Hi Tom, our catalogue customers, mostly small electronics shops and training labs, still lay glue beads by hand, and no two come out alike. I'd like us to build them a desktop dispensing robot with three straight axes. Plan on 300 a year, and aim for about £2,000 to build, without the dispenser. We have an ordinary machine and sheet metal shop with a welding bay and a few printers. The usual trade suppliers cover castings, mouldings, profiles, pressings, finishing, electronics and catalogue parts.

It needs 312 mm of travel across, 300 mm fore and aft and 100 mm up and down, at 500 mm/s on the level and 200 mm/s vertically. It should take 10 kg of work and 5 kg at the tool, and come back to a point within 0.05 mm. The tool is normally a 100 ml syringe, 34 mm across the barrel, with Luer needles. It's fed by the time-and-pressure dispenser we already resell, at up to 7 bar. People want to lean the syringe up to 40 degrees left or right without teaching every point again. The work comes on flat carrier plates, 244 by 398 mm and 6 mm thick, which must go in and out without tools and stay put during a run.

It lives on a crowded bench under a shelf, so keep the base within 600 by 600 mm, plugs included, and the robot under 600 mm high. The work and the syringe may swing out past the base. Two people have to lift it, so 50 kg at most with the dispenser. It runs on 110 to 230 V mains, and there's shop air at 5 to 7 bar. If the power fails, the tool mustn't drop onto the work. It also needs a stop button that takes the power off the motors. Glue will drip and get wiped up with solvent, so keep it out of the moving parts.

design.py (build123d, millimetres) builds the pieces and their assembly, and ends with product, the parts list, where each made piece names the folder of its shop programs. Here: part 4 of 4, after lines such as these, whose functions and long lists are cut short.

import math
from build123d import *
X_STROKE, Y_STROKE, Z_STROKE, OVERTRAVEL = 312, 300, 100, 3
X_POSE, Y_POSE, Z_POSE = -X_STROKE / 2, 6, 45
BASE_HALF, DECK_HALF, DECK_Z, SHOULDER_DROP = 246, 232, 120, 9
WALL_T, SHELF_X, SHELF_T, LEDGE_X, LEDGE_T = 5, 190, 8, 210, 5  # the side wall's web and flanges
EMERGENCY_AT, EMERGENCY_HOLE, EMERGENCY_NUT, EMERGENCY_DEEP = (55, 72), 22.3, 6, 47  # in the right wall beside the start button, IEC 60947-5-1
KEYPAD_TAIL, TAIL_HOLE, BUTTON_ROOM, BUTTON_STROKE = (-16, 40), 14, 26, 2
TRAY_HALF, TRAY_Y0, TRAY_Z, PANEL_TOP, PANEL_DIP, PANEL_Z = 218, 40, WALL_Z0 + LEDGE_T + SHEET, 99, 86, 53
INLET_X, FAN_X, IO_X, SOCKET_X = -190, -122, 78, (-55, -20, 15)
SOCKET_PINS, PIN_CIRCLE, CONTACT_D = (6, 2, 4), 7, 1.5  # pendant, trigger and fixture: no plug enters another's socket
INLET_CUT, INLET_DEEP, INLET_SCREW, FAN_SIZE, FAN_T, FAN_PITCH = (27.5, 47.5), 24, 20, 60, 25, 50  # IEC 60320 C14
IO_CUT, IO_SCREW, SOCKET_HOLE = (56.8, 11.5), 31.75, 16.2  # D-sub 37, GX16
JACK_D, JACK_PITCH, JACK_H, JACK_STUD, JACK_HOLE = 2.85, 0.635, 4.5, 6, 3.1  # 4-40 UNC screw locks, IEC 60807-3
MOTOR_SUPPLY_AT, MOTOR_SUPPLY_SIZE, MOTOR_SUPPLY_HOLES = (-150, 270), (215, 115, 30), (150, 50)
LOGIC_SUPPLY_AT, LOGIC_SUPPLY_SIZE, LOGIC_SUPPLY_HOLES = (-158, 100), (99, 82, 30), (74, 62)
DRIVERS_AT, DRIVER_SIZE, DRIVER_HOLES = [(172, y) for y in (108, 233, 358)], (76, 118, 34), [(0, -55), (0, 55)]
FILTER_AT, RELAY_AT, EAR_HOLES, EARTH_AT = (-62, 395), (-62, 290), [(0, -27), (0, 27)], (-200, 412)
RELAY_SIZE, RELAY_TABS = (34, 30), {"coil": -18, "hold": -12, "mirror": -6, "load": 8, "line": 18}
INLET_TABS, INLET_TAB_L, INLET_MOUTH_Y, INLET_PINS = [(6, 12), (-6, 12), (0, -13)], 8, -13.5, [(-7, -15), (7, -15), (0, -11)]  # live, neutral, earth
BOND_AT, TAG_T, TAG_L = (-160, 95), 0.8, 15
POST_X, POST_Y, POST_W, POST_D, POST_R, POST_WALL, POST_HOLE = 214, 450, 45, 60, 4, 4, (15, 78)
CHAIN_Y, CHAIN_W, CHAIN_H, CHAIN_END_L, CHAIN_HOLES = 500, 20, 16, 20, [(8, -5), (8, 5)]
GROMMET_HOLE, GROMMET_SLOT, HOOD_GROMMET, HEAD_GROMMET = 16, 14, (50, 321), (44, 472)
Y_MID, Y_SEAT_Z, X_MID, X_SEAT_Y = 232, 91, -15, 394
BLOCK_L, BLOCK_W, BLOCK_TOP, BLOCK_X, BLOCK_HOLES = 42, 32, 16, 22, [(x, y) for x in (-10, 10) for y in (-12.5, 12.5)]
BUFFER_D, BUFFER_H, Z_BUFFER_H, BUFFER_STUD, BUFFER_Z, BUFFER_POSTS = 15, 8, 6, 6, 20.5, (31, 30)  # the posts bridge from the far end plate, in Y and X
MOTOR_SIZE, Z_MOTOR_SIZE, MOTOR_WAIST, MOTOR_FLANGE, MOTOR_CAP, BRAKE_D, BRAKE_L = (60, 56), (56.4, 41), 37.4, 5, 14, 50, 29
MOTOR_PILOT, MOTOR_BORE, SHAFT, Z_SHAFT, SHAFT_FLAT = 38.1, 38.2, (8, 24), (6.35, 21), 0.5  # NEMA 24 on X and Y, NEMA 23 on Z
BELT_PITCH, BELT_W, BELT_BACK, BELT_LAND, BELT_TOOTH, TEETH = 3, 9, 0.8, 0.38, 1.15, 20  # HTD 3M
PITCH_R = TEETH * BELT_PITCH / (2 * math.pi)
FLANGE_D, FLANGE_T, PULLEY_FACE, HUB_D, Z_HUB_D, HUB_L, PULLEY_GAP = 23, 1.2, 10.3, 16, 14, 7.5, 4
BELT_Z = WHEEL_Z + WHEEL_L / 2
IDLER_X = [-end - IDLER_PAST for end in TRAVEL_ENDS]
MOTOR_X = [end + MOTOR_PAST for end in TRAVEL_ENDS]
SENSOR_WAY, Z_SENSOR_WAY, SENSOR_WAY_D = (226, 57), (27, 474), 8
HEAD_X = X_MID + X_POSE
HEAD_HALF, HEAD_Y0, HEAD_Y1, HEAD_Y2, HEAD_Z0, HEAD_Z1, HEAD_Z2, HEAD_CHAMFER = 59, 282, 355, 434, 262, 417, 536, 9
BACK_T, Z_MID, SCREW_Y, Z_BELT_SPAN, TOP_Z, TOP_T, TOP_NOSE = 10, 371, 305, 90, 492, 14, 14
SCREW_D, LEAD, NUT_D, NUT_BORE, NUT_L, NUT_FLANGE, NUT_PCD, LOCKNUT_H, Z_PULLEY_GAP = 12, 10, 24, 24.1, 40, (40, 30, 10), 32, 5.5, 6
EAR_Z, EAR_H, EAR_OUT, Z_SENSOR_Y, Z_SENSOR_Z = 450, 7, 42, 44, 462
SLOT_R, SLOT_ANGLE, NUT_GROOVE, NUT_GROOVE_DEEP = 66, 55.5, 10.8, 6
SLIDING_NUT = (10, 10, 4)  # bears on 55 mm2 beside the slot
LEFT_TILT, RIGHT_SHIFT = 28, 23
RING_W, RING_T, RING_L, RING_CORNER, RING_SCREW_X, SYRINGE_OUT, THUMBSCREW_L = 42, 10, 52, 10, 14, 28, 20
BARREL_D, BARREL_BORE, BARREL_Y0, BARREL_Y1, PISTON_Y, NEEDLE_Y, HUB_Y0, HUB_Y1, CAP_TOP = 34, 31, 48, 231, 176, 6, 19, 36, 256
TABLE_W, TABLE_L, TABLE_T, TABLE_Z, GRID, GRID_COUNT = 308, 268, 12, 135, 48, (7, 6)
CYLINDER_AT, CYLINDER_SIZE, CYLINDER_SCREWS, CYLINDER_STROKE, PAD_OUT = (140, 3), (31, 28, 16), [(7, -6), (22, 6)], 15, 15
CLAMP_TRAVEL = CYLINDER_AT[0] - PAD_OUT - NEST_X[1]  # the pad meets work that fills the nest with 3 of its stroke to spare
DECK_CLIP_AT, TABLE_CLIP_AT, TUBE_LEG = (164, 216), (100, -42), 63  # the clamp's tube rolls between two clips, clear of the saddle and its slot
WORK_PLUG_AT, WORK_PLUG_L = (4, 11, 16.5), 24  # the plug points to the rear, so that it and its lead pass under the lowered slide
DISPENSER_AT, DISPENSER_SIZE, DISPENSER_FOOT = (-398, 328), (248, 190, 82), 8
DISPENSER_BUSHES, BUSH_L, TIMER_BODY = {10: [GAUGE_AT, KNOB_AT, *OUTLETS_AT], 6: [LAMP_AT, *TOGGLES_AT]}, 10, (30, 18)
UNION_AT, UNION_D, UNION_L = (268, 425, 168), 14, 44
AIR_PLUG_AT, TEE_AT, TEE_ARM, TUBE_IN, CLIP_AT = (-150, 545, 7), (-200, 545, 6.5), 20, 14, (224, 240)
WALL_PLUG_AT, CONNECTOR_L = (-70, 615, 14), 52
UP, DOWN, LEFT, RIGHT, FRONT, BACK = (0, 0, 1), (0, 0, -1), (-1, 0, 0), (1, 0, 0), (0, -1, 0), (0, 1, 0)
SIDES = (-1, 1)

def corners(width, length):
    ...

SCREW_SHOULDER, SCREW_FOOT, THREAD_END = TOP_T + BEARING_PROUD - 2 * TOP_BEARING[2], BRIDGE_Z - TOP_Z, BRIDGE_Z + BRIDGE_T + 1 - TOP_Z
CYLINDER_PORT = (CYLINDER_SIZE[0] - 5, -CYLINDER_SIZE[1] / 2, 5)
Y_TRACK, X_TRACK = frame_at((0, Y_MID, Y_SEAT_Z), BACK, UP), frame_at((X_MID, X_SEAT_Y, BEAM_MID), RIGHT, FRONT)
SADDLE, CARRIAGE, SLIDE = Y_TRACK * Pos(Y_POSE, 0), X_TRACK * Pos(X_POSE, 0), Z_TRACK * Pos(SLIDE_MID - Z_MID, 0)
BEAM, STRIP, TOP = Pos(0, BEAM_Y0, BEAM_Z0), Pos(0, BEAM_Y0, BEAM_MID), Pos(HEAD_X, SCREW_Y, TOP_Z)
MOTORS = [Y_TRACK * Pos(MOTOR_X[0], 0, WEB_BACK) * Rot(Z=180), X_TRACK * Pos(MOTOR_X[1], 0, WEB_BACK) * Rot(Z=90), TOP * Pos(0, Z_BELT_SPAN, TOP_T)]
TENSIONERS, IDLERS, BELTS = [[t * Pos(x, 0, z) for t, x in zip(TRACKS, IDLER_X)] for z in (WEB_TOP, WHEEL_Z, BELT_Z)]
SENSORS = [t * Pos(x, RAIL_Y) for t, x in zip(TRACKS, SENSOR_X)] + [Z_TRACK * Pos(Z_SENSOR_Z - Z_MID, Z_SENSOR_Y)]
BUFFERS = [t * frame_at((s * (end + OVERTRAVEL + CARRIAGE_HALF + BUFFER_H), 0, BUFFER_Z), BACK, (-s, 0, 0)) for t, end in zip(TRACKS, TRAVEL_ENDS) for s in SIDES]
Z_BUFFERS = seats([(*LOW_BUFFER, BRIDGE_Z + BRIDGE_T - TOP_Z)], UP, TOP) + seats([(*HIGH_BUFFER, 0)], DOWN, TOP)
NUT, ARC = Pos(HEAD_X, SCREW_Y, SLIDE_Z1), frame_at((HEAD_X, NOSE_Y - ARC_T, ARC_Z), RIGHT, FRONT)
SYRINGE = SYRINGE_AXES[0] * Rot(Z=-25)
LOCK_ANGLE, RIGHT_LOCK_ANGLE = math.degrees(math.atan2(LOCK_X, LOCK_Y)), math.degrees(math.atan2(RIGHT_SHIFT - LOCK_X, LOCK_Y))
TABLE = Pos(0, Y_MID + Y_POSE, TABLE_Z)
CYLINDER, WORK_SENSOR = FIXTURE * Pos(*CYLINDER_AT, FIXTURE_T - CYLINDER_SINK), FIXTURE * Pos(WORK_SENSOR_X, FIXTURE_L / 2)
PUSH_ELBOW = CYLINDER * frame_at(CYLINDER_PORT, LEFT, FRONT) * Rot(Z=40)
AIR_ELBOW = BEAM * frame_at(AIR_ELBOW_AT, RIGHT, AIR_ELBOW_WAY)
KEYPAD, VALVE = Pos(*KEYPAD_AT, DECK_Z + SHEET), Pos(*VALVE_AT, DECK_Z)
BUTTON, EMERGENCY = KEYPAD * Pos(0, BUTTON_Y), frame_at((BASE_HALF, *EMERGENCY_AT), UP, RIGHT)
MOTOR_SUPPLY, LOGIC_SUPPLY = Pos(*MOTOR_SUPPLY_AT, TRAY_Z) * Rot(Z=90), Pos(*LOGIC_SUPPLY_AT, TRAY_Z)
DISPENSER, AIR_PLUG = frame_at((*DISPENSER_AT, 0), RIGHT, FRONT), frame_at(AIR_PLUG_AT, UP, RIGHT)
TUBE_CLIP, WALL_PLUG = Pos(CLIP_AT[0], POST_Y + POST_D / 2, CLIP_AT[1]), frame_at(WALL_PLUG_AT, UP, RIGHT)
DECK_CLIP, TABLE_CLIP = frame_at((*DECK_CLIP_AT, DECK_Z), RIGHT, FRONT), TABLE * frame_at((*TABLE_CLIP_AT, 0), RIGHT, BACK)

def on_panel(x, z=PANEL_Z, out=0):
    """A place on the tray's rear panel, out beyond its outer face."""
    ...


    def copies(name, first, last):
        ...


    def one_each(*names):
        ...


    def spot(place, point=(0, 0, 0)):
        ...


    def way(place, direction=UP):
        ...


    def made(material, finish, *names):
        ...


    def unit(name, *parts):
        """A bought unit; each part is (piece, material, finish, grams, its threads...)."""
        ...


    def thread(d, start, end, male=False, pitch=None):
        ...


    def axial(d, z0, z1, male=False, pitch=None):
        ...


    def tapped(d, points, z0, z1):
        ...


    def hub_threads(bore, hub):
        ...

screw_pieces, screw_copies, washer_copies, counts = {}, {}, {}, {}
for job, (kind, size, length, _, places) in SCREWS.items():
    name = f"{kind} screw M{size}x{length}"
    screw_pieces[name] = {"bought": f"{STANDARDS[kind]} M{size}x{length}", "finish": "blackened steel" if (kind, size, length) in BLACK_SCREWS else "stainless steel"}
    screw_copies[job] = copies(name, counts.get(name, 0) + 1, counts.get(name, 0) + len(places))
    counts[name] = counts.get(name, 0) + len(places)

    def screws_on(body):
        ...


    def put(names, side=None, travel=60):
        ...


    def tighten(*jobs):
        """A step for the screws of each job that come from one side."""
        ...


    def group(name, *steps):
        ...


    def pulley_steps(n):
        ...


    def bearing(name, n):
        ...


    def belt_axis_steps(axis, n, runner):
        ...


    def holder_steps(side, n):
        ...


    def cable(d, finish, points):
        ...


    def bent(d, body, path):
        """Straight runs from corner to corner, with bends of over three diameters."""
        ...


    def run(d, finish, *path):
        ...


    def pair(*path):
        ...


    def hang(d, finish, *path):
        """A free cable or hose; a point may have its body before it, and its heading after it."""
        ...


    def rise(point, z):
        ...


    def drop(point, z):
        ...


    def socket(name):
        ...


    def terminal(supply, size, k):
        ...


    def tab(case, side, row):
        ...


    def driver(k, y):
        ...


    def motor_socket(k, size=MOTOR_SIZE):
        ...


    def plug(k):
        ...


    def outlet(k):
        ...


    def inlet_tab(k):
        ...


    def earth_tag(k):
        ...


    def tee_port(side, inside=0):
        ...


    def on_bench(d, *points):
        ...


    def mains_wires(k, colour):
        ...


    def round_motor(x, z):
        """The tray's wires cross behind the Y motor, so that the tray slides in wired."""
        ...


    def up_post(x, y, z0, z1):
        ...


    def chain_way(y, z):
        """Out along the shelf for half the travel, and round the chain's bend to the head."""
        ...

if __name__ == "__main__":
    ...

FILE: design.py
    def tube_loop():
        """Through the deck's clip, forward round a half circle, back through the table's clip and across to the table's edge."""
        (x0, _, z0), (x1, y1, z1) = [spot(clip, (0, 5, 0)) for clip in (DECK_CLIP, TABLE_CLIP)]
        y, r, across = y1 - TUBE_LEG, (x0 - x1) / 2, spot(PUSH_ELBOW, (0, 0, 10))[1]
        return [*[(spot(DECK_CLIP, (0, 5, 5 * s)), FRONT) for s in SIDES], ((x0, y, z0), FRONT), ((x0 - r, y - r, DECK_Z + 2), LEFT),
                ("table", (x1, y, z0), BACK), *[("table", spot(TABLE_CLIP, (0, 5, 5 * s)), BACK) for s in SIDES],
                *[("table", (x, across, z1), RIGHT) for x in (x1 + 16, TABLE_W / 2 - 12)]]

    def to_head(d, finish, start, lay, *inside):
        """From the top of the post through the hood, the chain and the head's back; lay is its place in the bundle."""
        (u, v), top = lay, start[-1][2]
        (_, fixed, _), *loop, (_, moving, _) = chain_way(u, v)
        x, z, head_x, head_z = HOOD_GROMMET[0] + u, HOOD_GROMMET[1] + v, HEAD_X + HEAD_GROMMET[0] + u, HEAD_GROMMET[1] + v
        beam = [*start, (x, 440, top), (x, 440, z), (x, fixed[1], z), (X_MID + 25, *fixed[1:]), fixed]
        head = [moving, (head_x, *moving[1:]), (head_x, moving[1], head_z), (head_x, HEAD_Y2 - 4, head_z), *[(HEAD_X + p[0], *p[1:]) for p in inside[:-1]], inside[-1]]
        return cable(d, finish, bent(d, "frame", beam) + loop + bent(d, "head", head))

    WHITE, DARK, BLACK = "#e9e6de paint", "#62645f anodised aluminium", "#1b1b1d anodised aluminium"
    EARTH, RED, GREY, RUBBER, HOSE = "green yellow plastic", "red plastic", "grey plastic", "black rubber", "#c4bd7a plastic"
    TERMINAL_Z, BEHIND_MOTOR, Z_MOTOR_Y, LOOP_AT = TRAY_Z + 12, 464, SCREW_Y + Z_BELT_SPAN, (-226, 200)
    PLATE, PROFILE, STEEL, STAINLESS = "aluminium 6061-T6", "aluminium 6063-T6", "steel DC01", "stainless steel 304"
    DISPENSER_PARTS = one_each("Dispenser", "Dispenser bezel", "Dispenser dial", "Dispenser knob", "Dispenser timer", "Dispenser lamp") + copies("Dispenser outlet", 1, 2) + copies("Dispenser toggle", 1, 2)
    PULLEY_COPIES, BUFFER_COPIES = copies("Pulley", 1, 2) + copies("Z pulley", 1, 2), copies("Buffer", 1, 4) + copies("Z buffer", 1, 2)
    PORTS, TURN_PER_MM = ("Pendant", "Trigger", "Fixture"), 360 / (TEETH * BELT_PITCH)
    RANGES = {axis: [s * (stroke / 2 + OVERTRAVEL) - pose for s in SIDES] for axis, stroke, pose in zip("yxz", (Y_STROKE, X_STROKE, Z_STROKE), (Y_POSE, X_POSE, Z_POSE))}
    RIGHT_END, LEFT_END = round(SLOT_ANGLE - RIGHT_LOCK_ANGLE, 1), round(LEFT_TILT + LOCK_ANGLE - SLOT_ANGLE, 1)

    product = {
        "name": "Desktop dispensing robot",
        "yearly": 300,
        "pieces": {
            **made(PROFILE, WHITE, "Fascia", "Post"),
            **made(PROFILE, "aluminium", "Left wall", "Right wall"),
            **made(PROFILE, BLACK, "Y bed", "Beam spine"),
            **made(PLATE, WHITE, "Front plate", "Rear plate"),
            **made(PLATE, BLACK, "Beam end", "X carriage", "Saddle", "Arc plate"),
            **made(PLATE, DARK, "Fixture plate", "Front stop", "Rear stop", "Side guide", "Fence"),
            **made(PLATE, "aluminium", "Table", "Belt clamp", "Tensioner", "Z back plate", "Z top plate", "Z motor bracket", "Screw bridge", "Z slide",
                   "Nut housing", "Tool nose", "Holder bracket", "Holder ring", "Needle tongue"),
            **made(STEEL, WHITE, "Beam sill", "Beam hood", "Beam cap", "Front strip", "Chain shelf", "Head cover", "Head crown", "Head back"),
            **made(STEEL, "zinc steel", "Bottom panel", "Control tray", "Clamp cap", "Home flag", "Bearing retainer"),
            **made(STAINLESS, "#4c4e46 stainless steel", "Left deck", "Right deck", "Y cover"),
            **made(STAINLESS, "#6e6d64 stainless steel", "Keypad plate"),
            **made("stainless steel 303", "stainless steel", "Idler pin", "Idler spacer"),
            **made("FR4", "green plastic", "Motion board"),
            **unit("profile rail and carriage miniature 15, standard, 414 long, 4.61 kN, two carriages, black coated",
                   ("Rail", "bearing steel", "blackened steel", 439), ("Guide block", "bearing steel", "ground steel", 59, *tapped(3, BLOCK_HOLES, BLOCK_TOP, BLOCK_TOP - 4))),
            **unit("profile rail and carriage miniature 15, standard, 214 long, 4.61 kN, two carriages",
                   ("Z rail", "bearing steel", "ground steel", 227), ("Z guide block", "bearing steel", "ground steel", 59, *tapped(3, BLOCK_HOLES, BLOCK_TOP, BLOCK_TOP - 4))),
            **unit("polyurethane buffer 15 x 8, 90 Shore A, on a steel plate with stud M5 x 6", ("Buffer", "polyurethane", "black rubber", 4.5, axial(5, -BUFFER_STUD, 0, True))),
            **unit("polyurethane buffer 15 x 6, 70 Shore A, on a steel plate with stud M5 x 6", ("Z buffer", "polyurethane", "black rubber", 4, axial(5, -BUFFER_STUD, 0, True))),
            **{piece: entry for axis, length in zip("YX", BUFFER_POSTS) for piece, entry in unit(
                f"male-female hexagon standoff M5 x {length} + 6, 10 across flats, steel",
                (f"{axis} buffer post", "steel", "blackened steel", round(0.67 * length), axial(5, -BUFFER_STUD, 0, True), axial(5, length - 10, length))).items()},
            **unit("NEMA stepper motor 24, 60 x 56, shaft 8 with two flats, 1.65 N m, 2.8 A, radial load 190 N at 20 mm",
                   ("Motor", "laminated steel", "black paint", 749), ("Motor shaft", "stainless steel 303", "ground steel", 21)),
            **unit("NEMA stepper motor 23, 56 x 41, shaft 6.35 with two flats, 0.55 N m, 2.8 A, with spring-applied brake 1 N m 24 V 5 W",
                   ("Z motor", "laminated steel", "black paint", 460), ("Z motor shaft", "stainless steel 303", "ground steel", 12), ("Z brake", "mild steel S235", "zinc steel", 300)),
            **unit("timing pulley HTD 3M, 20 teeth, 9 mm belt, bore 8", ("Pulley", "aluminium 6061", "aluminium", 10, *hub_threads(SHAFT[0], HUB_D))),
            **unit("timing pulley HTD 3M, 20 teeth, 9 mm belt, bore 6.35", ("Z pulley", "aluminium 6061", "aluminium", 10, *hub_threads(Z_SHAFT[0], Z_HUB_D))),
            **unit("timing idler pulley HTD 3M, 20 teeth, 9 mm belt, for two 685 bearings", ("Idler", "aluminium 6061", "aluminium", 6)),
            **{f"{axis} belt": {"bought": f"timing belt round-tooth 3 mm, 9 wide, open, {2 * (motor - idler) + TEETH * BELT_PITCH:g} long",
                                "material": "rubber", "finish": "black rubber", "grams": 16, "flexible": True} for axis, motor, idler in zip("YX", MOTOR_X, IDLER_X)},
            "Z belt": {"bought": "timing belt round-tooth 3 mm, 9 wide, endless, 240 long, 80 teeth", "material": "rubber", "finish": "black rubber", "grams": 4.7, "flexible": True},
            **unit("ball screw and nut 12 x 10, thread 152 long, journals 8 and 6",
                   ("Ball screw", "bearing steel", "bright steel", 145, axial(SCREW_D, THREAD_END, 0, True, LEAD), axial(8, TOP_T - 1, TOP_T + Z_PULLEY_GAP, True, 1)),
                   ("Ball nut", "bearing steel", "grey steel", 137, axial(SCREW_D, NUT_FLANGE[2] - NUT_L, NUT_FLANGE[2], False, LEAD))),
            **unit("bearing lock nut M8 x 1", ("Lock nut", "steel C45", "blackened steel", 3, axial(8, 0, LOCKNUT_H, False, 1))),
            **unit("angular contact ball bearing 719/8, 8 x 19 x 6", ("Top bearing inner", "bearing steel", "ground steel", 2.5), ("Top bearing outer", "bearing steel", "ground steel", 5)),
            **{f"{name} bearing {ring}": {"bought": f"BEARING {number}"} for name, number in (("Idler", 685), ("Foot", 686)) for ring in ("inner", "outer")},
            **unit("slotted optical sensor, 5 mm slot, 5 to 24 V, NPN, with socket", ("Home sensor", "PBT", "black plastic", 3)),
            **unit("cable chain 12 x 15, bend radius 50, 22 links of 15, with both end brackets", ("Chain end", "PA6", "black plastic", 26)),
            **unit("rubber grommet for a 16 mm hole, 16 x 12, 1.5 mm panel", ("Grommet", "rubber", "black rubber", 1.2)),
            **unit("rubber foot 30 x 15, screw hole M5, 80 Shore A, 40 kg", ("Foot", "rubber", "black rubber", 10.7)),
            **unit("spacer sleeve 3.2 x 6 x 4", ("Cover spacer", "aluminium", "aluminium", 0.2)),
            **unit("keyhole stud with male thread M3 x 6, for 1.5 mm sheet", ("Cover stud", "stainless steel", "stainless steel", 1.4, axial(3, -6, 0, True))),
            **unit("self-adhesive felt washer 3.4 x 9, 1.5 thick when free", ("Felt washer", "felt", "grey felt", 0.1)),
            **unit("square nut M4, 10 x 10 x 4, hardened steel", ("Sliding nut", "steel C45", "blackened steel", 2.7, axial(4, -SLIDING_NUT[2], 0))),
            **unit("enclosed power supply 48 V 200 W, 4.4 A, 215 x 115 x 30", ("Motor supply", "aluminium", "aluminium", 660, *tapped(4, corners(*MOTOR_SUPPLY_HOLES), 0, 4))),
            **unit("enclosed power supply 24 V 50 W, 2.2 A, 99 x 82 x 30", ("Logic supply", "aluminium", "aluminium", 230, *tapped(3, corners(*LOGIC_SUPPLY_HOLES), 0, 3))),
            **unit("microstepping driver, 20 to 80 V, 7 A, 118 x 76 x 34", ("Stepper driver", "aluminium", "black paint", 280)),
            **unit("mains filter 250 V 6 A, chassis mount", ("Mains filter", "steel", "zinc steel", 90)),
            **unit("power relay with force-guided contacts, IEC 61810-3, 3 NO and 1 NC, 250 V AC 16 A, coil 24 V 1.3 W, flange mount", ("Stop relay", "PBT", "black plastic", 70)),
            **unit("ring terminal M4, 1.5 mm2", ("Earth tag", "copper", "nickel", 1)),
            **unit("mains entry module: C14 inlet, two-pole switch and 4 A fuse, 250 V", ("Mains inlet", "PA6", "black plastic", 30)),
            **unit("moulded cord connector IEC C13, 10 A", ("Cord connector", "PVC", "black plastic", 30)),
            **unit("moulded mains plug GB 1002, earthed, 10 A, cord 3 x 0.75 mm2", ("Mains plug", "PVC", "black plastic", 40)),
            **unit("toothed lock washer M4, DIN 6798 A", ("Toothed washer", "spring steel", "zinc steel", 0.1)),
            **unit("serrated safety washer M3, 3.2 x 5.5 x 0.45", ("Serrated washer M3", "spring steel", "zinc steel", 0.05)),
            **unit("serrated safety washer M5, 5.3 x 9 x 0.6", ("Serrated washer M5", "spring steel", "zinc steel", 0.18)),
            **unit("small washer M3, ISO 7092", ("Small washer M3", "stainless steel", "stainless steel", 0.1)),
            **unit("axial fan 60 x 60 x 25, 24 V 2 W, 38 m3/h", ("Fan", "PBT", "black plastic", 64)),
            **unit("D-sub socket, 37 ways, with 4-40 UNC inserts",
                   ("IO socket", "steel", "nickel", 18, *[thread(JACK_D, (s * IO_SCREW, 0, 0), (s * IO_SCREW, 0, -5), pitch=JACK_PITCH) for s in SIDES])),
            **unit("female screw lock for D-sub, 4-40 UNC",
                   ("Jack post", "brass", "nickel", 1, axial(JACK_D, -JACK_STUD, 0, True, JACK_PITCH), axial(JACK_D, 1, JACK_H, False, JACK_PITCH))),
            **{f"{port} socket": {"bought": f"round panel socket M16, keyed, {pins} pins, 5 A", "material": "zinc", "finish": "nickel", "grams": 12,
                                  "threads": [axial(16, 0, 11.5, True, 1)]} for port, pins in zip(PORTS, SOCKET_PINS)},
            **{f"{port} plug": {"bought": f"round cable plug M16, keyed, {pins} contacts, 5 A", "material": "zinc", "finish": "nickel", "grams": 24,
                                "threads": [axial(16, 4.5, 11.5, False, 1)]} for port, pins in zip(PORTS[1:], SOCKET_PINS[1:])},
            **unit("panel nut M16 x 1 of a round socket", ("Round socket nut", "brass", "nickel", 1.4, axial(16, 0, 2, False, 1))),
            **unit("mushroom emergency stop switch for a 22 mm hole, latching, 2 NC, 6 A",
                   ("Emergency stop", "PA6", "yellow plastic", 14, axial(22, -WALL_T - EMERGENCY_NUT, -0.5, True, 1.5)), ("Emergency stop head", "PA6", "red plastic", 14),
                   ("Emergency stop nut", "PA6", "grey plastic", 4, axial(22, 0, EMERGENCY_NUT, False, 1.5)), ("Emergency stop contacts", "PA6", "grey plastic", 28)),
            **unit("self-adhesive membrane keypad, 10 keys, with LED display, 5 V", ("Keypad", "PET", "#6e6d64 plastic", 10), ("Display", "PC", "#46181a plastic", 1)),
            **unit("panel push button 16 mm, momentary, raised amber cap, 2 NO, 3 A",
                   ("Start button", "PA6", "black plastic", 9, axial(16, -14, 0, True, 1)), ("Start button cap", "PC", "#e8a022 plastic", 1), ("Start button nut", "brass", "nickel", 2, axial(16, 0, 3, False, 1))),
            **unit("photoelectric work sensor 24 V, range 30 mm, with plug", ("Work sensor", "PBT", "black plastic", 15)),
            **unit("pneumatic solenoid valve 3/2, 4 mm push-in ports, 24 V DC 3 W, closed at rest", ("Clamp valve", "aluminium", "#8a866c aluminium", 25), ("Clamp valve coil", "PA6", "black plastic", 70)),
            **unit(f"flat miniature air cylinder, bore 12, stroke {CYLINDER_STROKE}, spring return, with pressure pad",
                   ("Clamp cylinder", "aluminium", "aluminium", 34, *tapped(3, CYLINDER_SCREWS, 0, 6), thread(5, CYLINDER_PORT, Vector(CYLINDER_PORT) + (0, 4.5, 0))),
                   ("Clamp cylinder rod", "stainless steel", "stainless steel", 16)),
            **unit("swivel push-in fitting, 90 degrees, M5 to 4 mm tube", ("Push-in elbow", "PBT", "white plastic", 5, axial(5, -4, 0, True))),
            **unit("push-in straight union, 4 mm tube, 10 bar", ("Tube union", "PBT", "white plastic", 6)),
            **unit("push-in reducing tee, 6 mm tube with a 4 mm branch, 10 bar", ("Tube tee", "PBT", "white plastic", 9)),
            **unit("self-adhesive clip for 4 mm tube", ("Tube clip", "PA6", "white plastic", 1)),
            **unit("quick coupling plug ISO 6150 B, 6 mm tube", ("Air plug", "brass", "nickel", 22)),
            **unit("bulkhead hose elbow M5, 4 mm tube", ("Air elbow", "brass", "nickel", 9, axial(5, -6, 0, True))),  # spare, with no tube on it
            **unit("syringe 100 ml with piston, filled with white silicone paste",
                   ("Syringe barrel", "PP", "clear", 28), ("Syringe paste", "paste", "white plastic", 110), ("Syringe piston", "HDPE", "white plastic", 2)),
            **unit("syringe air cap 100 ml with O-ring", ("Air cap", "acetal (POM)", "#a9aaa4 plastic", 22)),
            **unit("dispensing needle 18 gauge, Luer lock", ("Needle hub", "PP", "#d9a9a9 plastic", 0.4), ("Needle", STAINLESS, "stainless steel", 0.1)),
            **unit("knurled thumb screw M4 x 20, head 9 x 6", ("Thumbscrew", "stainless steel", "stainless steel", 4, axial(4, -THUMBSCREW_L, 0, True))),
            **unit("ball plunger M4 x 9, with thread lock patch", ("Ball plunger", "steel", "blackened steel", 0.7, axial(4, -9, 0, True))),
            **unit("time and pressure dispenser, 0 to 7 bar, with regulator, gauge and vacuum venturi",
                   ("Dispenser", "steel", "#e6dfbc paint", 1450, *[thread(d, (*p, 0), (*p, -BUSH_L - 2), pitch=1) for d, points in DISPENSER_BUSHES.items() for p in points]),
                   ("Dispenser bezel", "ABS", "black plastic", 5), ("Dispenser timer", "ABS", "black plastic", 8),
                   *[(f"Dispenser {name}", *rest, axial(d, -BUSH_L, 0, True, 1)) for name, d, *rest in (
                       ("dial", 10, "steel", "#77787a paint", 40), ("knob", 10, "ABS", "black plastic", 30), ("outlet", 10, "brass", "nickel", 20),
                       ("lamp", 6, "brass", "nickel", 2), ("toggle", 6, "brass", "nickel", 4))]),
            "Set screw": {"bought": "ISO4026 M3x4"}, "Dowel": {"bought": "ISO2338 4x12"}, "Clinch nut": {"bought": "CLINCH M3"}, "Standoff": {"bought": "STANDOFF M3x8"},
            "E-clip": {"bought": "DIN6799 5"}, "Nut M3": {"bought": "ISO4032 M3"}, "Nut M4": {"bought": "ISO4032 M4"}, "Thin nut M5": {"bought": "ISO4035 M5"},
            "Washer M3": {"bought": "ISO7089 M3"}, "Washer M4": {"bought": "ISO7089 M4"},
            **screw_pieces,
        },

        "bodies": {
            "frame": ["Y bed-1"],
            "table": one_each("Saddle", "Table", "Belt clamp", "Clamp cap", "Home flag", "Fixture plate", "Fence", "Clamp cylinder", "Push-in elbow", "Work sensor")
            + copies("Guide block", 1, 4) + copies("Dowel", 5, 6) + copies("Dowel", 17, 18) + ["Tube clip-3"]
            + [c for name in ("Front stop", "Rear stop", "Ball plunger", "Side guide") for c in copies(name, 1, 2)] + screws_on("table"),
            "head": one_each("X carriage", "Z back plate", "Z rail", "Z top plate", "Bearing retainer", "Screw bridge", "Foot bearing outer", "Z motor bracket", "Z motor", "Z brake",
                             "Z belt", "Head cover", "Head crown", "Head back")
            + ["Belt clamp-2", "Clamp cap-2", "Home flag-2", "Home sensor-3", "Chain end-2", "Grommet-2"] + copies("Guide block", 5, 8) + copies("Dowel", 7, 10)
            + copies("Z buffer", 1, 2) + copies("Felt washer", 1, 4) + copies("Top bearing outer", 1, 2) + copies("Clinch nut", 17, 18) + screws_on("head"),
            "slide": one_each("Z slide", "Nut housing", "Ball nut", "Tool nose", "Arc plate") + copies("Z guide block", 1, 2) + ["Home flag-3"] + screws_on("slide"),
            "left holder": one_each("Holder bracket", "Holder ring", "Needle tongue", "Thumbscrew", "Syringe barrel", "Syringe paste", "Syringe piston", "Air cap", "Needle hub", "Needle")
            + copies("Sliding nut", 1, 2) + ["Nut M4-1"] + screws_on("left holder"),
            "right holder": ["Holder bracket-2", "Holder ring-2", "Needle tongue-2", "Thumbscrew-2", "Nut M4-2", "Sliding nut-3"] + screws_on("right holder"),
            "clamp rod": ["Clamp cylinder rod-1"],
            "start key": ["Start button cap-1"],
            "y rotor": ["Motor shaft-1", "Pulley-1"] + copies("Set screw", 1, 2),
            "x rotor": ["Motor shaft-2", "Pulley-2"] + copies("Set screw", 3, 4),
            "z rotor": ["Z motor shaft-1", "Z pulley-1"] + copies("Set screw", 5, 6),
            "z spindle": ["Ball screw-1", "Lock nut-1", "Foot bearing inner-1", "E-clip-1", "Z pulley-2"] + copies("Top bearing inner", 1, 2) + copies("Set screw", 7, 8),
            "y idler wheel": ["Idler-1"] + copies("Idler bearing outer", 1, 2),
            "x idler wheel": ["Idler-2"] + copies("Idler bearing outer", 3, 4),
        },
        "joins": [
            ["Head crown-1", "Head cover-1", "weld"],  # TIG butt seam, ground flush before the powder coat
            ["Keypad-1", "Keypad plate-1", "glue"], ["Tube clip-1", "Post-2", "glue"],  # both are self-adhesive, and so is the felt
            ["Tube clip-2", "Right deck-1", "glue"], ["Tube clip-3", "Table-1", "glue"],
            *[[copy, host, "glue"] for copy, host in zip(copies("Felt washer", 1, 4), 2 * one_each("Z back plate", "Z top plate"))],
            ["Cord connector-1", "Mains inlet-1", "press"],  # plugged in, and held by its contact springs
            ["Needle hub-1", "Syringe barrel-1", "press"],  # a Luer taper seals and the Luer lock's thread holds it
            ["Air cap-1", "Syringe barrel-1", "press"],  # an O-ring seals, and two bayonet hooks take the 530 N of 7 bar
            ["Dispenser bezel-1", "Dispenser dial-1", "press"], ["Dispenser timer-1", "Dispenser-1", "press"],  # clipped in by the dispenser's maker
            ["Foot bearing outer-1", "Screw bridge-1", "press"],
            *[[f"Idler bearing outer-{n}", f"Idler-{(n + 1) // 2}", "press"] for n in range(1, 5)],
            *[[copy, host, "press"] for name, host, first, last in (
                ("Dowel", "Y bed-1", 1, 4), ("Dowel", "Saddle-1", 5, 6), ("Dowel", "X carriage-1", 7, 8), ("Dowel", "Z back plate-1", 9, 10),
                ("Dowel", "Post-1", 11, 13), ("Dowel", "Post-2", 14, 16), ("Dowel", "Table-1", 17, 18), ("Standoff", "Control tray-1", 1, 6),
                ("Clinch nut", "Control tray-1", 1, 10), ("Clinch nut", "Right deck-1", 11, 14), ("Clinch nut", "Chain shelf-1", 15, 16), ("Clinch nut", "Head back-1", 17, 18))
              for copy in copies(name, first, last)],
        ],
        "joints": [
            {"name": "y", "type": "slide", "on": "frame", "moves": "table", "at": spot(SADDLE, (0, -PITCH_R, BELT_Z)), "axis": BACK, "range": RANGES["y"]},
            {"name": "x", "type": "slide", "on": "frame", "moves": "head", "at": spot(CARRIAGE), "axis": RIGHT, "range": RANGES["x"]},
            {"name": "z", "type": "slide", "on": "head", "moves": "slide", "at": spot(SLIDE), "axis": UP, "range": RANGES["z"]},
            {"name": "y motor", "type": "hinge", "on": "frame", "moves": "y rotor", "at": spot(MOTORS[0]), "axis": UP},
            {"name": "x motor", "type": "hinge", "on": "frame", "moves": "x rotor", "at": spot(MOTORS[1]), "axis": FRONT},
            {"name": "y idler", "type": "hinge", "on": "frame", "moves": "y idler wheel", "at": spot(IDLERS[0]), "axis": UP},
            {"name": "x idler", "type": "hinge", "on": "frame", "moves": "x idler wheel", "at": spot(IDLERS[1]), "axis": FRONT},
            {"name": "z screw", "type": "hinge", "on": "head", "moves": "z spindle", "at": spot(TOP), "axis": UP},
            {"name": "z motor", "type": "hinge", "on": "head", "moves": "z rotor", "at": spot(MOTORS[2]), "axis": UP},
            # The holders have no pivot: their lock screws slide in the arc's slot. Either goes 45 degrees each way when the other is taken off
            {"name": "right tilt", "type": "hinge", "on": "slide", "moves": "right holder", "at": spot(ARC), "axis": BACK, "range": [0, RIGHT_END], "holds_by": ["Holder bracket-2", "Arc plate-1"]},
            {"name": "left tilt", "type": "hinge", "on": "slide", "moves": "left holder", "at": spot(ARC), "axis": BACK, "range": [LEFT_END, RIGHT_END],
             "after": {"right tilt": RIGHT_END}, "holds_by": ["Holder bracket-1", "Arc plate-1"]},
            {"name": "clamp", "type": "slide", "on": "table", "moves": "clamp rod", "at": spot(CYLINDER, (0, 0, CYLINDER_SIZE[2] / 2)), "axis": LEFT, "range": [0, CYLINDER_STROKE]},
            # The button's own spring returns its cap
            {"name": "start", "type": "slide", "on": "frame", "moves": "start key", "at": spot(BUTTON), "axis": DOWN, "range": [0, BUTTON_STROKE], "holds_by": ["Start button cap-1", "Start button-1"]},
        ],
        "stops": [{"joint": axis, "at": end, "between": [runner, BUFFER_COPIES[2 * k + e]]}
                  for k, (axis, runner) in enumerate(zip("yxz", one_each("Saddle", "X carriage", "Z slide"))) for e, end in enumerate(RANGES[axis])],
        "couples": [
            {"follows": "y motor", "drive": "y", "ratio": TURN_PER_MM, "between": ["Pulley-1", "Belt clamp-1"], "belt": "Y belt-1"},
            {"follows": "x motor", "drive": "x", "ratio": TURN_PER_MM, "between": ["Pulley-2", "Belt clamp-2"], "belt": "X belt-1"},
            {"follows": "y idler", "drive": "y motor", "between": ["Idler-1", "Pulley-1"], "belt": "Y belt-1"},
            {"follows": "x idler", "drive": "x motor", "between": ["Idler-2", "Pulley-2"], "belt": "X belt-1"},
            {"follows": "z screw", "drive": "z", "ratio": -360 / LEAD, "between": ["Ball screw-1", "Ball nut-1"], "unit": True},
            {"follows": "z motor", "drive": "z screw", "ratio": 1, "between": ["Z pulley-1", "Z pulley-2"], "belt": "Z belt-1"},
        ],
        # With full payload at 3 m/s2, Y needs 58 N, X 41 N and Z 85 N; the brake holds ten times the loaded slide.
        # The X and Y belts are set to 85 N a strand, which puts 170 N on the motor's shaft 18 from its flange.
        "drives": [  # peak is the motor's holding torque through its pulley or screw, rated half of that
            {"joint": "y", "by": ["Motor-1", "Motor shaft-1"], "rated": 85, "peak": 170, "speed": 500},
            {"joint": "x", "by": ["Motor-2", "Motor shaft-2"], "rated": 85, "peak": 170, "speed": 500},
            {"joint": "z", "by": ["Z motor-1", "Z motor shaft-1"], "rated": 150, "peak": 300, "speed": 200, "brake": True},
            {"joint": "clamp", "by": ["Clamp cylinder-1", "Clamp cylinder rod-1"], "rated": 45, "peak": 60, "speed": 100},
        ],
        "tools": [{"on": "Arc plate-1", "at": spot(SYRINGE, (0, 0, NEEDLE_Y)), "payload_kg": 5}, {"on": "Table-1", "at": spot(TABLE, (0, 0, TABLE_T)), "payload_kg": 10}],
        "carries": [{"on": ["Fixture plate-1"], "newtons": 100}, {"on": ["Arc plate-1"], "newtons": 50}],
        # Supply rails
        #   mains 110 to 230 V, 1.4 A at 230 V: inlet with fuse and two-pole switch, filter, logic supply, and through two poles of the stop relay the motor supply
        #   earth: inlet to the tray's stud, and from there to both supplies and the rear plate; serrated washers take it on to walls, bed, front plate and decks
        #   48 V, 4.4 A: motor supply to each of the three drivers; twin leads are drawn as one
        #   24 V, 2.2 A: logic supply to the motion board, which feeds fan, sensors, valve, brake and relay (0.6 A in all)
        #   5 V, 0.5 A: regulator on the motion board, for its controller, the keypad and the drivers' inputs
        # Loads and inputs
        #   Y, X and Z motors, 2.8 A: drivers 1, 2 and 3 (7 A, and 80 V to bear the braking surge), 4 x 0.5 mm2; X and Z run up the right post, Z on through the chain
        #   Z brake, 0.21 A: board output "brake", up the post and through the chain; it holds when the stop circuit opens, and whenever the robot waits for loading or teaching
        #   clamp valve, 0.13 A, and work sensor: board socket "fixture", by the 4-pin round socket
        #   dispenser's trigger: board output "dispense", by the 2-pin round socket; the 6-pin one takes the teach pendant (RS-232)
        #   home sensors: board inputs "y home", "x home" and "z home"; keypad and start button: "keypad" and "start"; fan, 0.08 A: "fan"
        #   emergency stop: socket "stop"; one contact cuts the relay's coil, the brake and the trigger, the other the drivers' step inputs
        #   stop relay: socket "relay"; it pulls in only by the start button and holds itself by its third pole; its NC contact shows the controller a welded pole
        #   eight isolated inputs and eight outputs: socket "io", by a round ribbon to the D-sub socket
        # Leads with unlike pin-outs end in plugs of unlike series or pin count; only the three step leads, and the three home leads, are alike.
        # The frame's leads are plugged and unplugged from above, with the right deck off; the earth lead's loop lets the tray come right out.
        "cables": [
            hang(7, RUBBER, (WALL_PLUG_AT, LEFT), *on_bench(7, (-135, 612)), (-183, 580, 22), (spot(on_panel(INLET_X), (0, INLET_MOUTH_Y, CONNECTOR_L)), FRONT)),  # 2 m long
            run(2.5, EARTH, inlet_tab(2), (INLET_X, 436, 40), (-165, 432, 24), (-165, *earth_tag(0)[1:]), earth_tag(0)),
            run(2.5, EARTH, earth_tag(1), (EARTH_AT[0], 440, 28), (LOOP_AT[0], 440, 28), *rise((*LOOP_AT, 28), BOND_AT[1]), (LOOP_AT[0], *earth_tag(3)[1:]), earth_tag(3)),
            run(2.5, EARTH, earth_tag(2), (EARTH_AT[0], 386, 28), (MOTOR_SUPPLY_AT[0], 394, 26), terminal(MOTOR_SUPPLY, MOTOR_SUPPLY_SIZE, 0)),
            run(2.5, EARTH, *rise(terminal(MOTOR_SUPPLY, MOTOR_SUPPLY_SIZE, 0), 68), (-90, 350, 68), *drop((-90, LOGIC_SUPPLY_AT[1], TERMINAL_Z), 68), terminal(LOGIC_SUPPLY, LOGIC_SUPPLY_SIZE, 0)),
            *[wire for k, colour in enumerate(("brown plastic", "blue plastic")) for wire in mains_wires(k, colour)],
            *[run(4, RED, terminal(MOTOR_SUPPLY, MOTOR_SUPPLY_SIZE, -2), *rise((-131, 390, TERMINAL_Z), 72), (-60, BEHIND_MOTOR, 62 + 4 * k), (158 + 5 * k, BEHIND_MOTOR, 62 + 4 * k),
                  (158 + 5 * k, DRIVERS_AT[k][1] + 45, 62 + 4 * k), *drop(driver(k, 15), 60)) for k in range(3)],
            run(3.5, RED, terminal(LOGIC_SUPPLY, LOGIC_SUPPLY_SIZE, 2), (-35, 119, TERMINAL_Z), *round_motor(-35, 40), *drop(socket("power"), 56)),
            *[run(1.5, colour, *rise(tab(RELAY_AT, s, row), 66 - s), (-38 - s, RELAY_AT[1] + RELAY_TABS[row], 66 - s), (-38 - s, 330, z), *round_motor(-38 - s, z), *drop(socket("relay"), 52))
              for row, colour, z in (("coil", RED, 32), ("hold", "black plastic", 34), ("mirror", GREY, 36)) for s in SIDES],
            *pair((FAN_X + FAN_SIZE / 2, BEHIND_MOTOR, 29), *round_motor(0, 29)[1:], *drop(socket("fan"), 48)),
            *[run(3, GREY, (x, 470, 49 + 4 * k), (x, 459, 49 + 4 * k), (62 - 5 * k, 459, 49 + 4 * k), *drop(socket(name), 60))
              for k, (x, name) in enumerate(zip(SOCKET_X, ("pendant", "dispense", "fixture")))],
            run(7, GREY, (IO_X, 470, PANEL_Z), *drop(socket("io"), PANEL_Z + 6)),
            run(4, GREY, spot(EMERGENCY, (0, 0, -EMERGENCY_DEEP)), (130, *EMERGENCY_AT), (130, 340, 80), *drop(socket("stop"), 80)),
            *[run(3.5, GREY, *rise(socket(f"{axis} step"), 58), *drop(driver(k, -25), 58)) for k, axis in enumerate("yxz")],
            run(5, GREY, *rise(spot(KEYPAD, (*KEYPAD_TAIL, -10)), 86), (101, 90, 86), *drop(socket("keypad"), 72)),  # both have slack to lift the keypad
            run(3.5, GREY, *rise(spot(BUTTON, (0, 0, -26)), 80), (110, 36, 80), *drop(socket("start"), 68)),
            run(2.5, GREY, spot(SENSORS[0], (17, 5, 5)), *rise(spot(Y_TRACK, (*SENSOR_WAY, 5)), 72),
                (-SENSOR_WAY[1], 420, 76), (-SENSOR_WAY[1], 325, 76), *drop(socket("y home"), 76)),
            run(5, RUBBER, *rise(driver(0, 34), 63), (0, 190, 63), (0, 340, 30), motor_socket(0)),
            run(5, RUBBER, *rise(driver(1, 34), 88), *up_post(0, 5, 88, 406), *drop(motor_socket(1), 406)),
            run(2.5, GREY, *rise(socket("x home"), 96), *up_post(5.5, 2, 96, 406), *drop(spot(SENSORS[1], (18, 5, 5)), 406)),
            to_head(5, RUBBER, rise(driver(2, 34), 93) + up_post(4.5, -4, 93, 393), (2, 0), (54.8, Z_MOTOR_Y, 472), motor_socket(2, Z_MOTOR_SIZE)),
            to_head(3, GREY, rise(socket("brake"), 99) + up_post(-1.5, -5, 99, 387), (-2.5, -2), (42, Z_MOTOR_Y, 450), spot(MOTORS[2], (BRAKE_D / 2, 0, -56))),
            to_head(2.5, GREY, rise(socket("z home"), 102) + up_post(-1.5, -1, 102, 398), (-2.5, 2), (42, 400, 484), (42, 363, 484), (-Z_SENSOR_WAY[0], 363, Z_SENSOR_WAY[1]),
                    (-Z_SENSOR_WAY[0], 329, Z_SENSOR_WAY[1]), (-Z_SENSOR_Y, 329, Z_SENSOR_Z + 18), spot(SENSORS[2], (18, 0, 7))),
            cable(CHAIN_H, "black plastic", chain_way(0, 0)),  # the links of the bought cable chain; ties grip the cables at both its ends

            # Outside: the dispenser's trigger and its own cord to the wall; work sensor and valve, whose leads share a sleeve into one plug
            hang(5, RUBBER, (plug(1), BACK), (-50, 560, 35), *on_bench(5, (-130, 572), (-290, 572)), (-335, 555, 20), (spot(DISPENSER, (50, 30, -DISPENSER_SIZE[1])), FRONT)),
            hang(7, RUBBER, (spot(DISPENSER, (-88, 30, -DISPENSER_SIZE[1])), BACK), *on_bench(7, (-488, 600), (-485, 649), (-476, 681)), (*on_bench(7, (-464, 703)), (1, 1, 0))),
            hang(7, RUBBER, ("table", spot(WORK_SENSOR * Pos(WORK_PLUG_AT), (0, WORK_PLUG_L, 0)), BACK), ("table", (156, 520, 160), (7, 20, -6)), ((233, 650, 105), (5, 3, -4)),
                 (256, 648, 50), (208, 620, 8), *on_bench(7, (120, 605)), (40, 585, 25), (plug(2), FRONT)),
            *[hang(1.5, RED, (spot(VALVE, (30 + s * 2, -23, 8)), FRONT), (209 + 3 * s, 340, 126), ((209, 320, 122.5), FRONT)) for s in SIDES],
            hang(4, RUBBER, ((209, 320, 122.5), FRONT), (219, 288, 123), (227, 258, 123), (232, 224, 124), (235, 188, 122), (247, 161, 116), (258, 149, 95), (266, 152, 60), (264, 190, 10),
                 *on_bench(4, (256, 300), (256, 470), (190, 560)), (70, 575, 20), (plug(2), FRONT)),

            # Shop air, 5 to 7 bar, comes in at the plug and divides at the tee
            run(6, HOSE, spot(AIR_PLUG, (0, 0, TUBE_IN)), tee_port(RIGHT, TUBE_IN)),

            # Clamp air: up behind the right post, union, valve, cylinder; the loop between the clips on the deck and under the table rolls over the Y travel
            hang(4, "clear", (tee_port(FRONT, TUBE_IN), FRONT), (tee_port(FRONT), FRONT), *[(p, RIGHT) for p in on_bench(4, (-175, 497), (190, 497))], ((CLIP_AT[0], 490, 35), UP),
                 *[(spot(TUBE_CLIP, (0, 5, z)), UP) for z in (-10, 20)], (237, 484, 287), ((246, 455, 293), FRONT), ((244, 425, 264), (1, 0, -4)), (259, 425, 237),
                 *[(spot(Pos(UNION_AT), (0, 0, UNION_L - z)), DOWN) for z in (0, TUBE_IN)]),
            hang(4, "clear", (spot(Pos(UNION_AT), (0, 0, TUBE_IN)), DOWN), (UNION_AT, DOWN), (262, 421, 146), (237, 413, 134), (200, 414, 132), (spot(VALVE, (0, 14, 11)), FRONT)),
            hang(4, RUBBER, (spot(VALVE, (0, -14, 11)), FRONT), *tube_loop(), ("table", spot(PUSH_ELBOW, (20, 0, 10)), way(PUSH_ELBOW, LEFT))),

            # Dispensing air: tee to the dispenser, dispenser to the syringe
            hang(6, HOSE, (tee_port(LEFT, TUBE_IN), LEFT), (tee_port(LEFT), LEFT), *on_bench(6, (-252, 520), (-256, 460), (-245, 330)), (*on_bench(6, (-240, 255)), FRONT),
                 ((-263, 232, 8), LEFT), ((-286, 255, 14), (0, 3, 1)), (outlet(1), BACK)),
            hang(6, HOSE, (outlet(0), FRONT), (-451, 274, 22), (-437, 248, 12), (-409, 231, 8), (-364, 226, 7), (-290, 250, 3), (-264, 320, 4), (-263, 440, 10), (-260, 500, 70), (-271, 440, 138),
                 (-334, 400, 128), (-390, 360, 138), (-420, 330, 177), ((-429, 300, 234), (-1, -1, 3)), ("left holder", (-332, 238, 494), RIGHT), ("left holder", spot(SYRINGE, (0, 0, CAP_TOP)), way(SYRINGE, DOWN))),
        ],
        "order": [
            put("Y bed-1"), put(copies("Dowel", 1, 2), FRONT, 20), put(copies("Dowel", 3, 4), BACK, 20),
            *belt_axis_steps("y", 1, "Saddle-1"),
            group("rear plate", put("Rear plate-1"), *[put(copy, FRONT, 20) for copy in ("Y buffer post-1", "Buffer-2", "Toothed washer-2", "Earth tag-4")], *tighten("bond")),
            put("@rear plate", BACK), put("Left wall-1", LEFT), put("Right wall-1", RIGHT), *tighten("rear plate"),
            group("front plate", put("Front plate-1"), put("Buffer-1", BACK, 20)), put("@front plate", FRONT), *tighten("front plate", "y tension"),
            put(copies("Cover stud", 1, 2), FRONT, 20), put("Fascia-1", FRONT), *tighten("fascia"),
            put(copies("Cover spacer", 1, 2), BACK, 20), put("Y cover-1", UP), *tighten("y cover"),
            put(one_each("Emergency stop", "Emergency stop head"), RIGHT),
            *[{"put": [copy], "path": [[-40, 0, 0], [0, 0, -90]]} for copy in one_each("Emergency stop nut", "Emergency stop contacts")],
            *[group(f"{side} post", put(f"Post-{n}"), put(copies("Dowel", first, first + 1), DOWN, 20), put(f"Dowel-{first + 2}", UP, 20)) for side, n, first in (("left", 1, 11), ("right", 2, 14))],
            put("@left post", UP), put("@right post", UP), *tighten("post feet"), put("Beam spine-1", UP), *tighten("post heads"),
            group("shelf", put("Chain shelf-1"), put(copies("Clinch nut", 15, 16), DOWN, 10), put("Chain end-1", UP, 30), *tighten("fixed chain end")),
            *belt_axis_steps("x", 2, "X carriage-1"),
            group("left end", put("Beam end-1"), put("Buffer-3", RIGHT, 20)), group("right end", put("Beam end-2"), put("X buffer post-1", LEFT, 20), put("Buffer-4", LEFT, 20)),
            put("@left end", LEFT), put("@right end", RIGHT), *tighten("beam ends", "x tension"),
            put("Front strip-1", FRONT), *tighten("strip"), put("Beam sill-1", DOWN), put("@shelf", DOWN), *tighten("sill and shelf"),
            group("slide", put("Z slide-1"), put("Tool nose-1", FRONT), *tighten("nose"), put("Home flag-3", UP), *tighten("z flag")),
            group("ball screw", put("Nut housing-1"), put(one_each("Ball screw", "Ball nut"), UP, 180), *tighten("ball nut")),
            group("bridge", put("Screw bridge-1"), put(bearing("Foot", 1), DOWN, 20), put("Z buffer-1", UP, 20)),
            group("top plate", put("Z top plate-1"), put("Z buffer-2", DOWN, 20)),
            group("z motor", put(one_each("Z motor", "Z motor shaft", "Z brake")), *pulley_steps(3), put("Z motor bracket-1", UP), *tighten("z motor")),
            group("z unit", put("Z back plate-1"), put(copies("Dowel", 9, 10), UP, 20), put("Z rail-1", FRONT), *tighten("z rail"), put(copies("Z guide block", 1, 2), UP, 140),
                  put("Home sensor-3", FRONT), *tighten("z sensor"),
                  put("@slide", FRONT), *tighten("z blocks"), {"put": ["@bridge"], "path": [[0, 0, 20], [0, -90, 0]]},
                  put("@ball screw", UP, 180), put("E-clip-1", LEFT, 40), put("@top plate", UP), *tighten("top plate"),
                  put(bearing("Top", 1), UP), put(bearing("Top", 2), UP), put("Lock nut-1", UP), put("Bearing retainer-1", UP), *tighten("retainer"),
                  # Housing and bridge line up on the screw: the one is tightened through the back plate with the slide up, the other with it down.
                  put(screw_copies["housing"], BACK), *tighten("bridge"), *pulley_steps(4),
                  put(copies("Felt washer", 1, 2), LEFT, 10), put(copies("Felt washer", 3, 4), RIGHT, 10),
                  # The belt is slipped over the flanges with the motor pushed to the fork's end and tipped, before the bracket's screws go in
                  put("@z motor", BACK, 90), {"put": ["Z belt-1"], "in_place": "wound"}, *tighten("z bracket")),
            put("@z unit", FRONT, 160), *tighten("back plate"),
            group("hood", put("Beam hood-1"), put("Air elbow-1", way(AIR_ELBOW), 20), put("Thin nut M5-1", way(AIR_ELBOW, DOWN), 20), put("Grommet-1", BACK, 20)),
            {"put": ["@hood"], "path": [[0, 0, 20], [0, 170, 0]]}, *tighten("hood"), put("Beam cap-1", LEFT), put("Beam cap-2", RIGHT), *tighten("beam caps"),
            group("head back", put("Head back-1"), put(copies("Clinch nut", 17, 18), UP, 10), put("Chain end-2", DOWN, 20), *tighten("moving chain end"), put("Grommet-2", BACK, 20)),
            put("@head back", BACK), *tighten("head back"),
            group("head cover", put("Head cover-1"), put("Head crown-1", UP, 20)), put("@head cover", UP, 280), *tighten("head cover"),
            group("tray", put("Control tray-1"), put(copies("Clinch nut", 1, 10) + copies("Standoff", 1, 6), DOWN, 15),
                  put("Mains inlet-1", BACK), put(one_each("Fan", "IO socket", *[f"{port} socket" for port in PORTS]), FRONT), *tighten("inlet", "fan"),
                  put(copies("Nut M3", 1, 6), FRONT, 15), put(copies("Round socket nut", 1, 3) + copies("Jack post", 1, 2), BACK, 20),
                  *tighten("earth"), *[put(copy, UP, 15) for copy in ("Toothed washer-1", "Earth tag-1", "Nut M4-3", "Earth tag-2", "Earth tag-3", "Nut M4-4")],
                  put(one_each("Motor supply", "Logic supply", "Mains filter", "Stop relay", "Motion board") + copies("Stepper driver", 1, 3), UP, 90),
                  *tighten("motor supply", "logic supply", "filter and relay", "board", "drivers")),
            put("@tray", BACK, 460), *tighten("tray"),  # the frame's leads are plugged now, before the decks go on
            group("keypad", put("Keypad plate-1"), put(one_each("Keypad", "Display"), UP, 20), put(one_each("Start button", "Start button cap"), UP, 40), put("Start button nut-1", DOWN, 40)),
            group("right deck", put("Right deck-1"), put(copies("Clinch nut", 11, 14), DOWN, 10)),
            *[{"put": [panel], "path": [[0, 0, 2], [0, -POST_D - 2, 0], [s * 12, 0, 0], [0, 0, 60]]} for s, panel in zip(SIDES, ("Left deck-1", "@right deck"))], *tighten("decks"),
            put("@keypad", UP), *tighten("keypad"), put(one_each("Clamp valve", "Clamp valve coil"), UP), *tighten("valve"),
            put("Bottom panel-1", DOWN), *tighten("bottom"), put(copies("Foot", 1, 4), DOWN), *tighten("feet"),
            put("Tube clip-2", UP, 20),  # the clamp's tube is pressed into both clips before the table is laid on
            group("table", put("Table-1"), put(copies("Dowel", 17, 18), UP, 20), put("Tube clip-3", DOWN, 20)), put("@table", UP, 20), *tighten("table"),
            group("fixture", put("Fixture plate-1"), put(copies("Front stop", 1, 2), FRONT), *tighten("front stops"),
                  group("cylinder", put(one_each("Clamp cylinder", "Clamp cylinder rod")), put("Push-in elbow-1", FRONT, 20)),
                  put("@cylinder", UP), put(copies("Rear stop", 1, 2), UP), *tighten("rear stops and cylinder"), put(copies("Ball plunger", 1, 2), BACK, 20),
                  put("Fence-1", UP), *tighten("fence"), put(copies("Side guide", 1, 2), UP), *tighten("guides"),
                  put("Work sensor-1", BACK), *tighten("work sensor")),
            put("@fixture", UP, 20), *tighten("fixture"),
            group("arc", put("Arc plate-1"), put(copies("Sliding nut", 1, 3), BACK, 15)), put("@arc", FRONT), *tighten("arc plate"),
            *holder_steps("left", 1), *holder_steps("right", 2),
            group("syringe", put(one_each("Syringe barrel", "Syringe paste", "Syringe piston")), put(one_each("Needle hub", "Needle"), way(SYRINGE, DOWN), 20),
                  {**put("Air cap-1", way(SYRINGE), 30), "turn": {"at": spot(SYRINGE), "axis": way(SYRINGE), "angle": 90}}),
            put("@syringe", way(SYRINGE), 150), put("@left thumbscrew", FRONT, 20), put("@right thumbscrew", FRONT, 20),
            put(DISPENSER_PARTS, LEFT), put(one_each("Trigger plug", "Fixture plug", "Cord connector", "Tube clip"), BACK, 30),
            put(one_each("Tube union", "Air plug", "Mains plug"), RIGHT), put("Tube tee-1", BACK),  # each is held by its tubes or its cord
        ],
        "show": [
            {"move": {"start": BUTTON_STROKE}, "seconds": 0.15},
            {"move": {"start": 0, "clamp": CLAMP_TRAVEL}, "seconds": 0.25},
            {"move": {"x": 82, "y": 120}, "seconds": 0.7},
            {"move": {"z": -89}, "seconds": 0.6},
            {"move": {"x": 305}, "seconds": 0.8, "steady": True},
            {"move": {"y": -130}, "seconds": 0.9, "steady": True},
            {"move": {"x": 82}, "seconds": 0.8, "steady": True},
            {"move": {"y": 120}, "seconds": 0.9, "steady": True},
            {"move": {"x": 200, "y": 0, "z": -50}, "seconds": 0.5},
            {"move": {"z": -89}, "seconds": 0.35},
            {"move": {"z": 0}, "seconds": 0.6},
            {"move": {"x": 0, "y": -140, "clamp": 0}, "seconds": 0.8},
        ],
        "spec": {
            "grams": 35000 + 1590,  # the robot's mass is an estimate; the dispenser's is added to it
            "volts": 230, "watts": 320,
            "loads": [{"on": "Front plate-1", "newtons": 2300, "way": FRONT, "at": spot(BUFFERS[0])},  # table and head run into their buffers, loaded, at 500 mm/s
                      {"on": "Beam end-1", "newtons": 1800, "way": LEFT, "at": spot(BUFFERS[2])},
                      {"on": "Screw bridge-1", "newtons": 850, "way": DOWN, "at": spot(Z_BUFFERS[0])}],  # and the slide at 200 mm/s
            "flows": [{"of": "air", "bar": 7, "in": spot(SYRINGE, (0, 0, CAP_TOP - 1)), "out": spot(SYRINGE, (0, 0, PISTON_Y + 10))},
                      {"of": "paste", "bar": 7, "in": spot(SYRINGE, (0, 0, BARREL_Y0 - 6)), "out": spot(SYRINGE, (0, 0, NEEDLE_Y + 0.5))}]},
    }
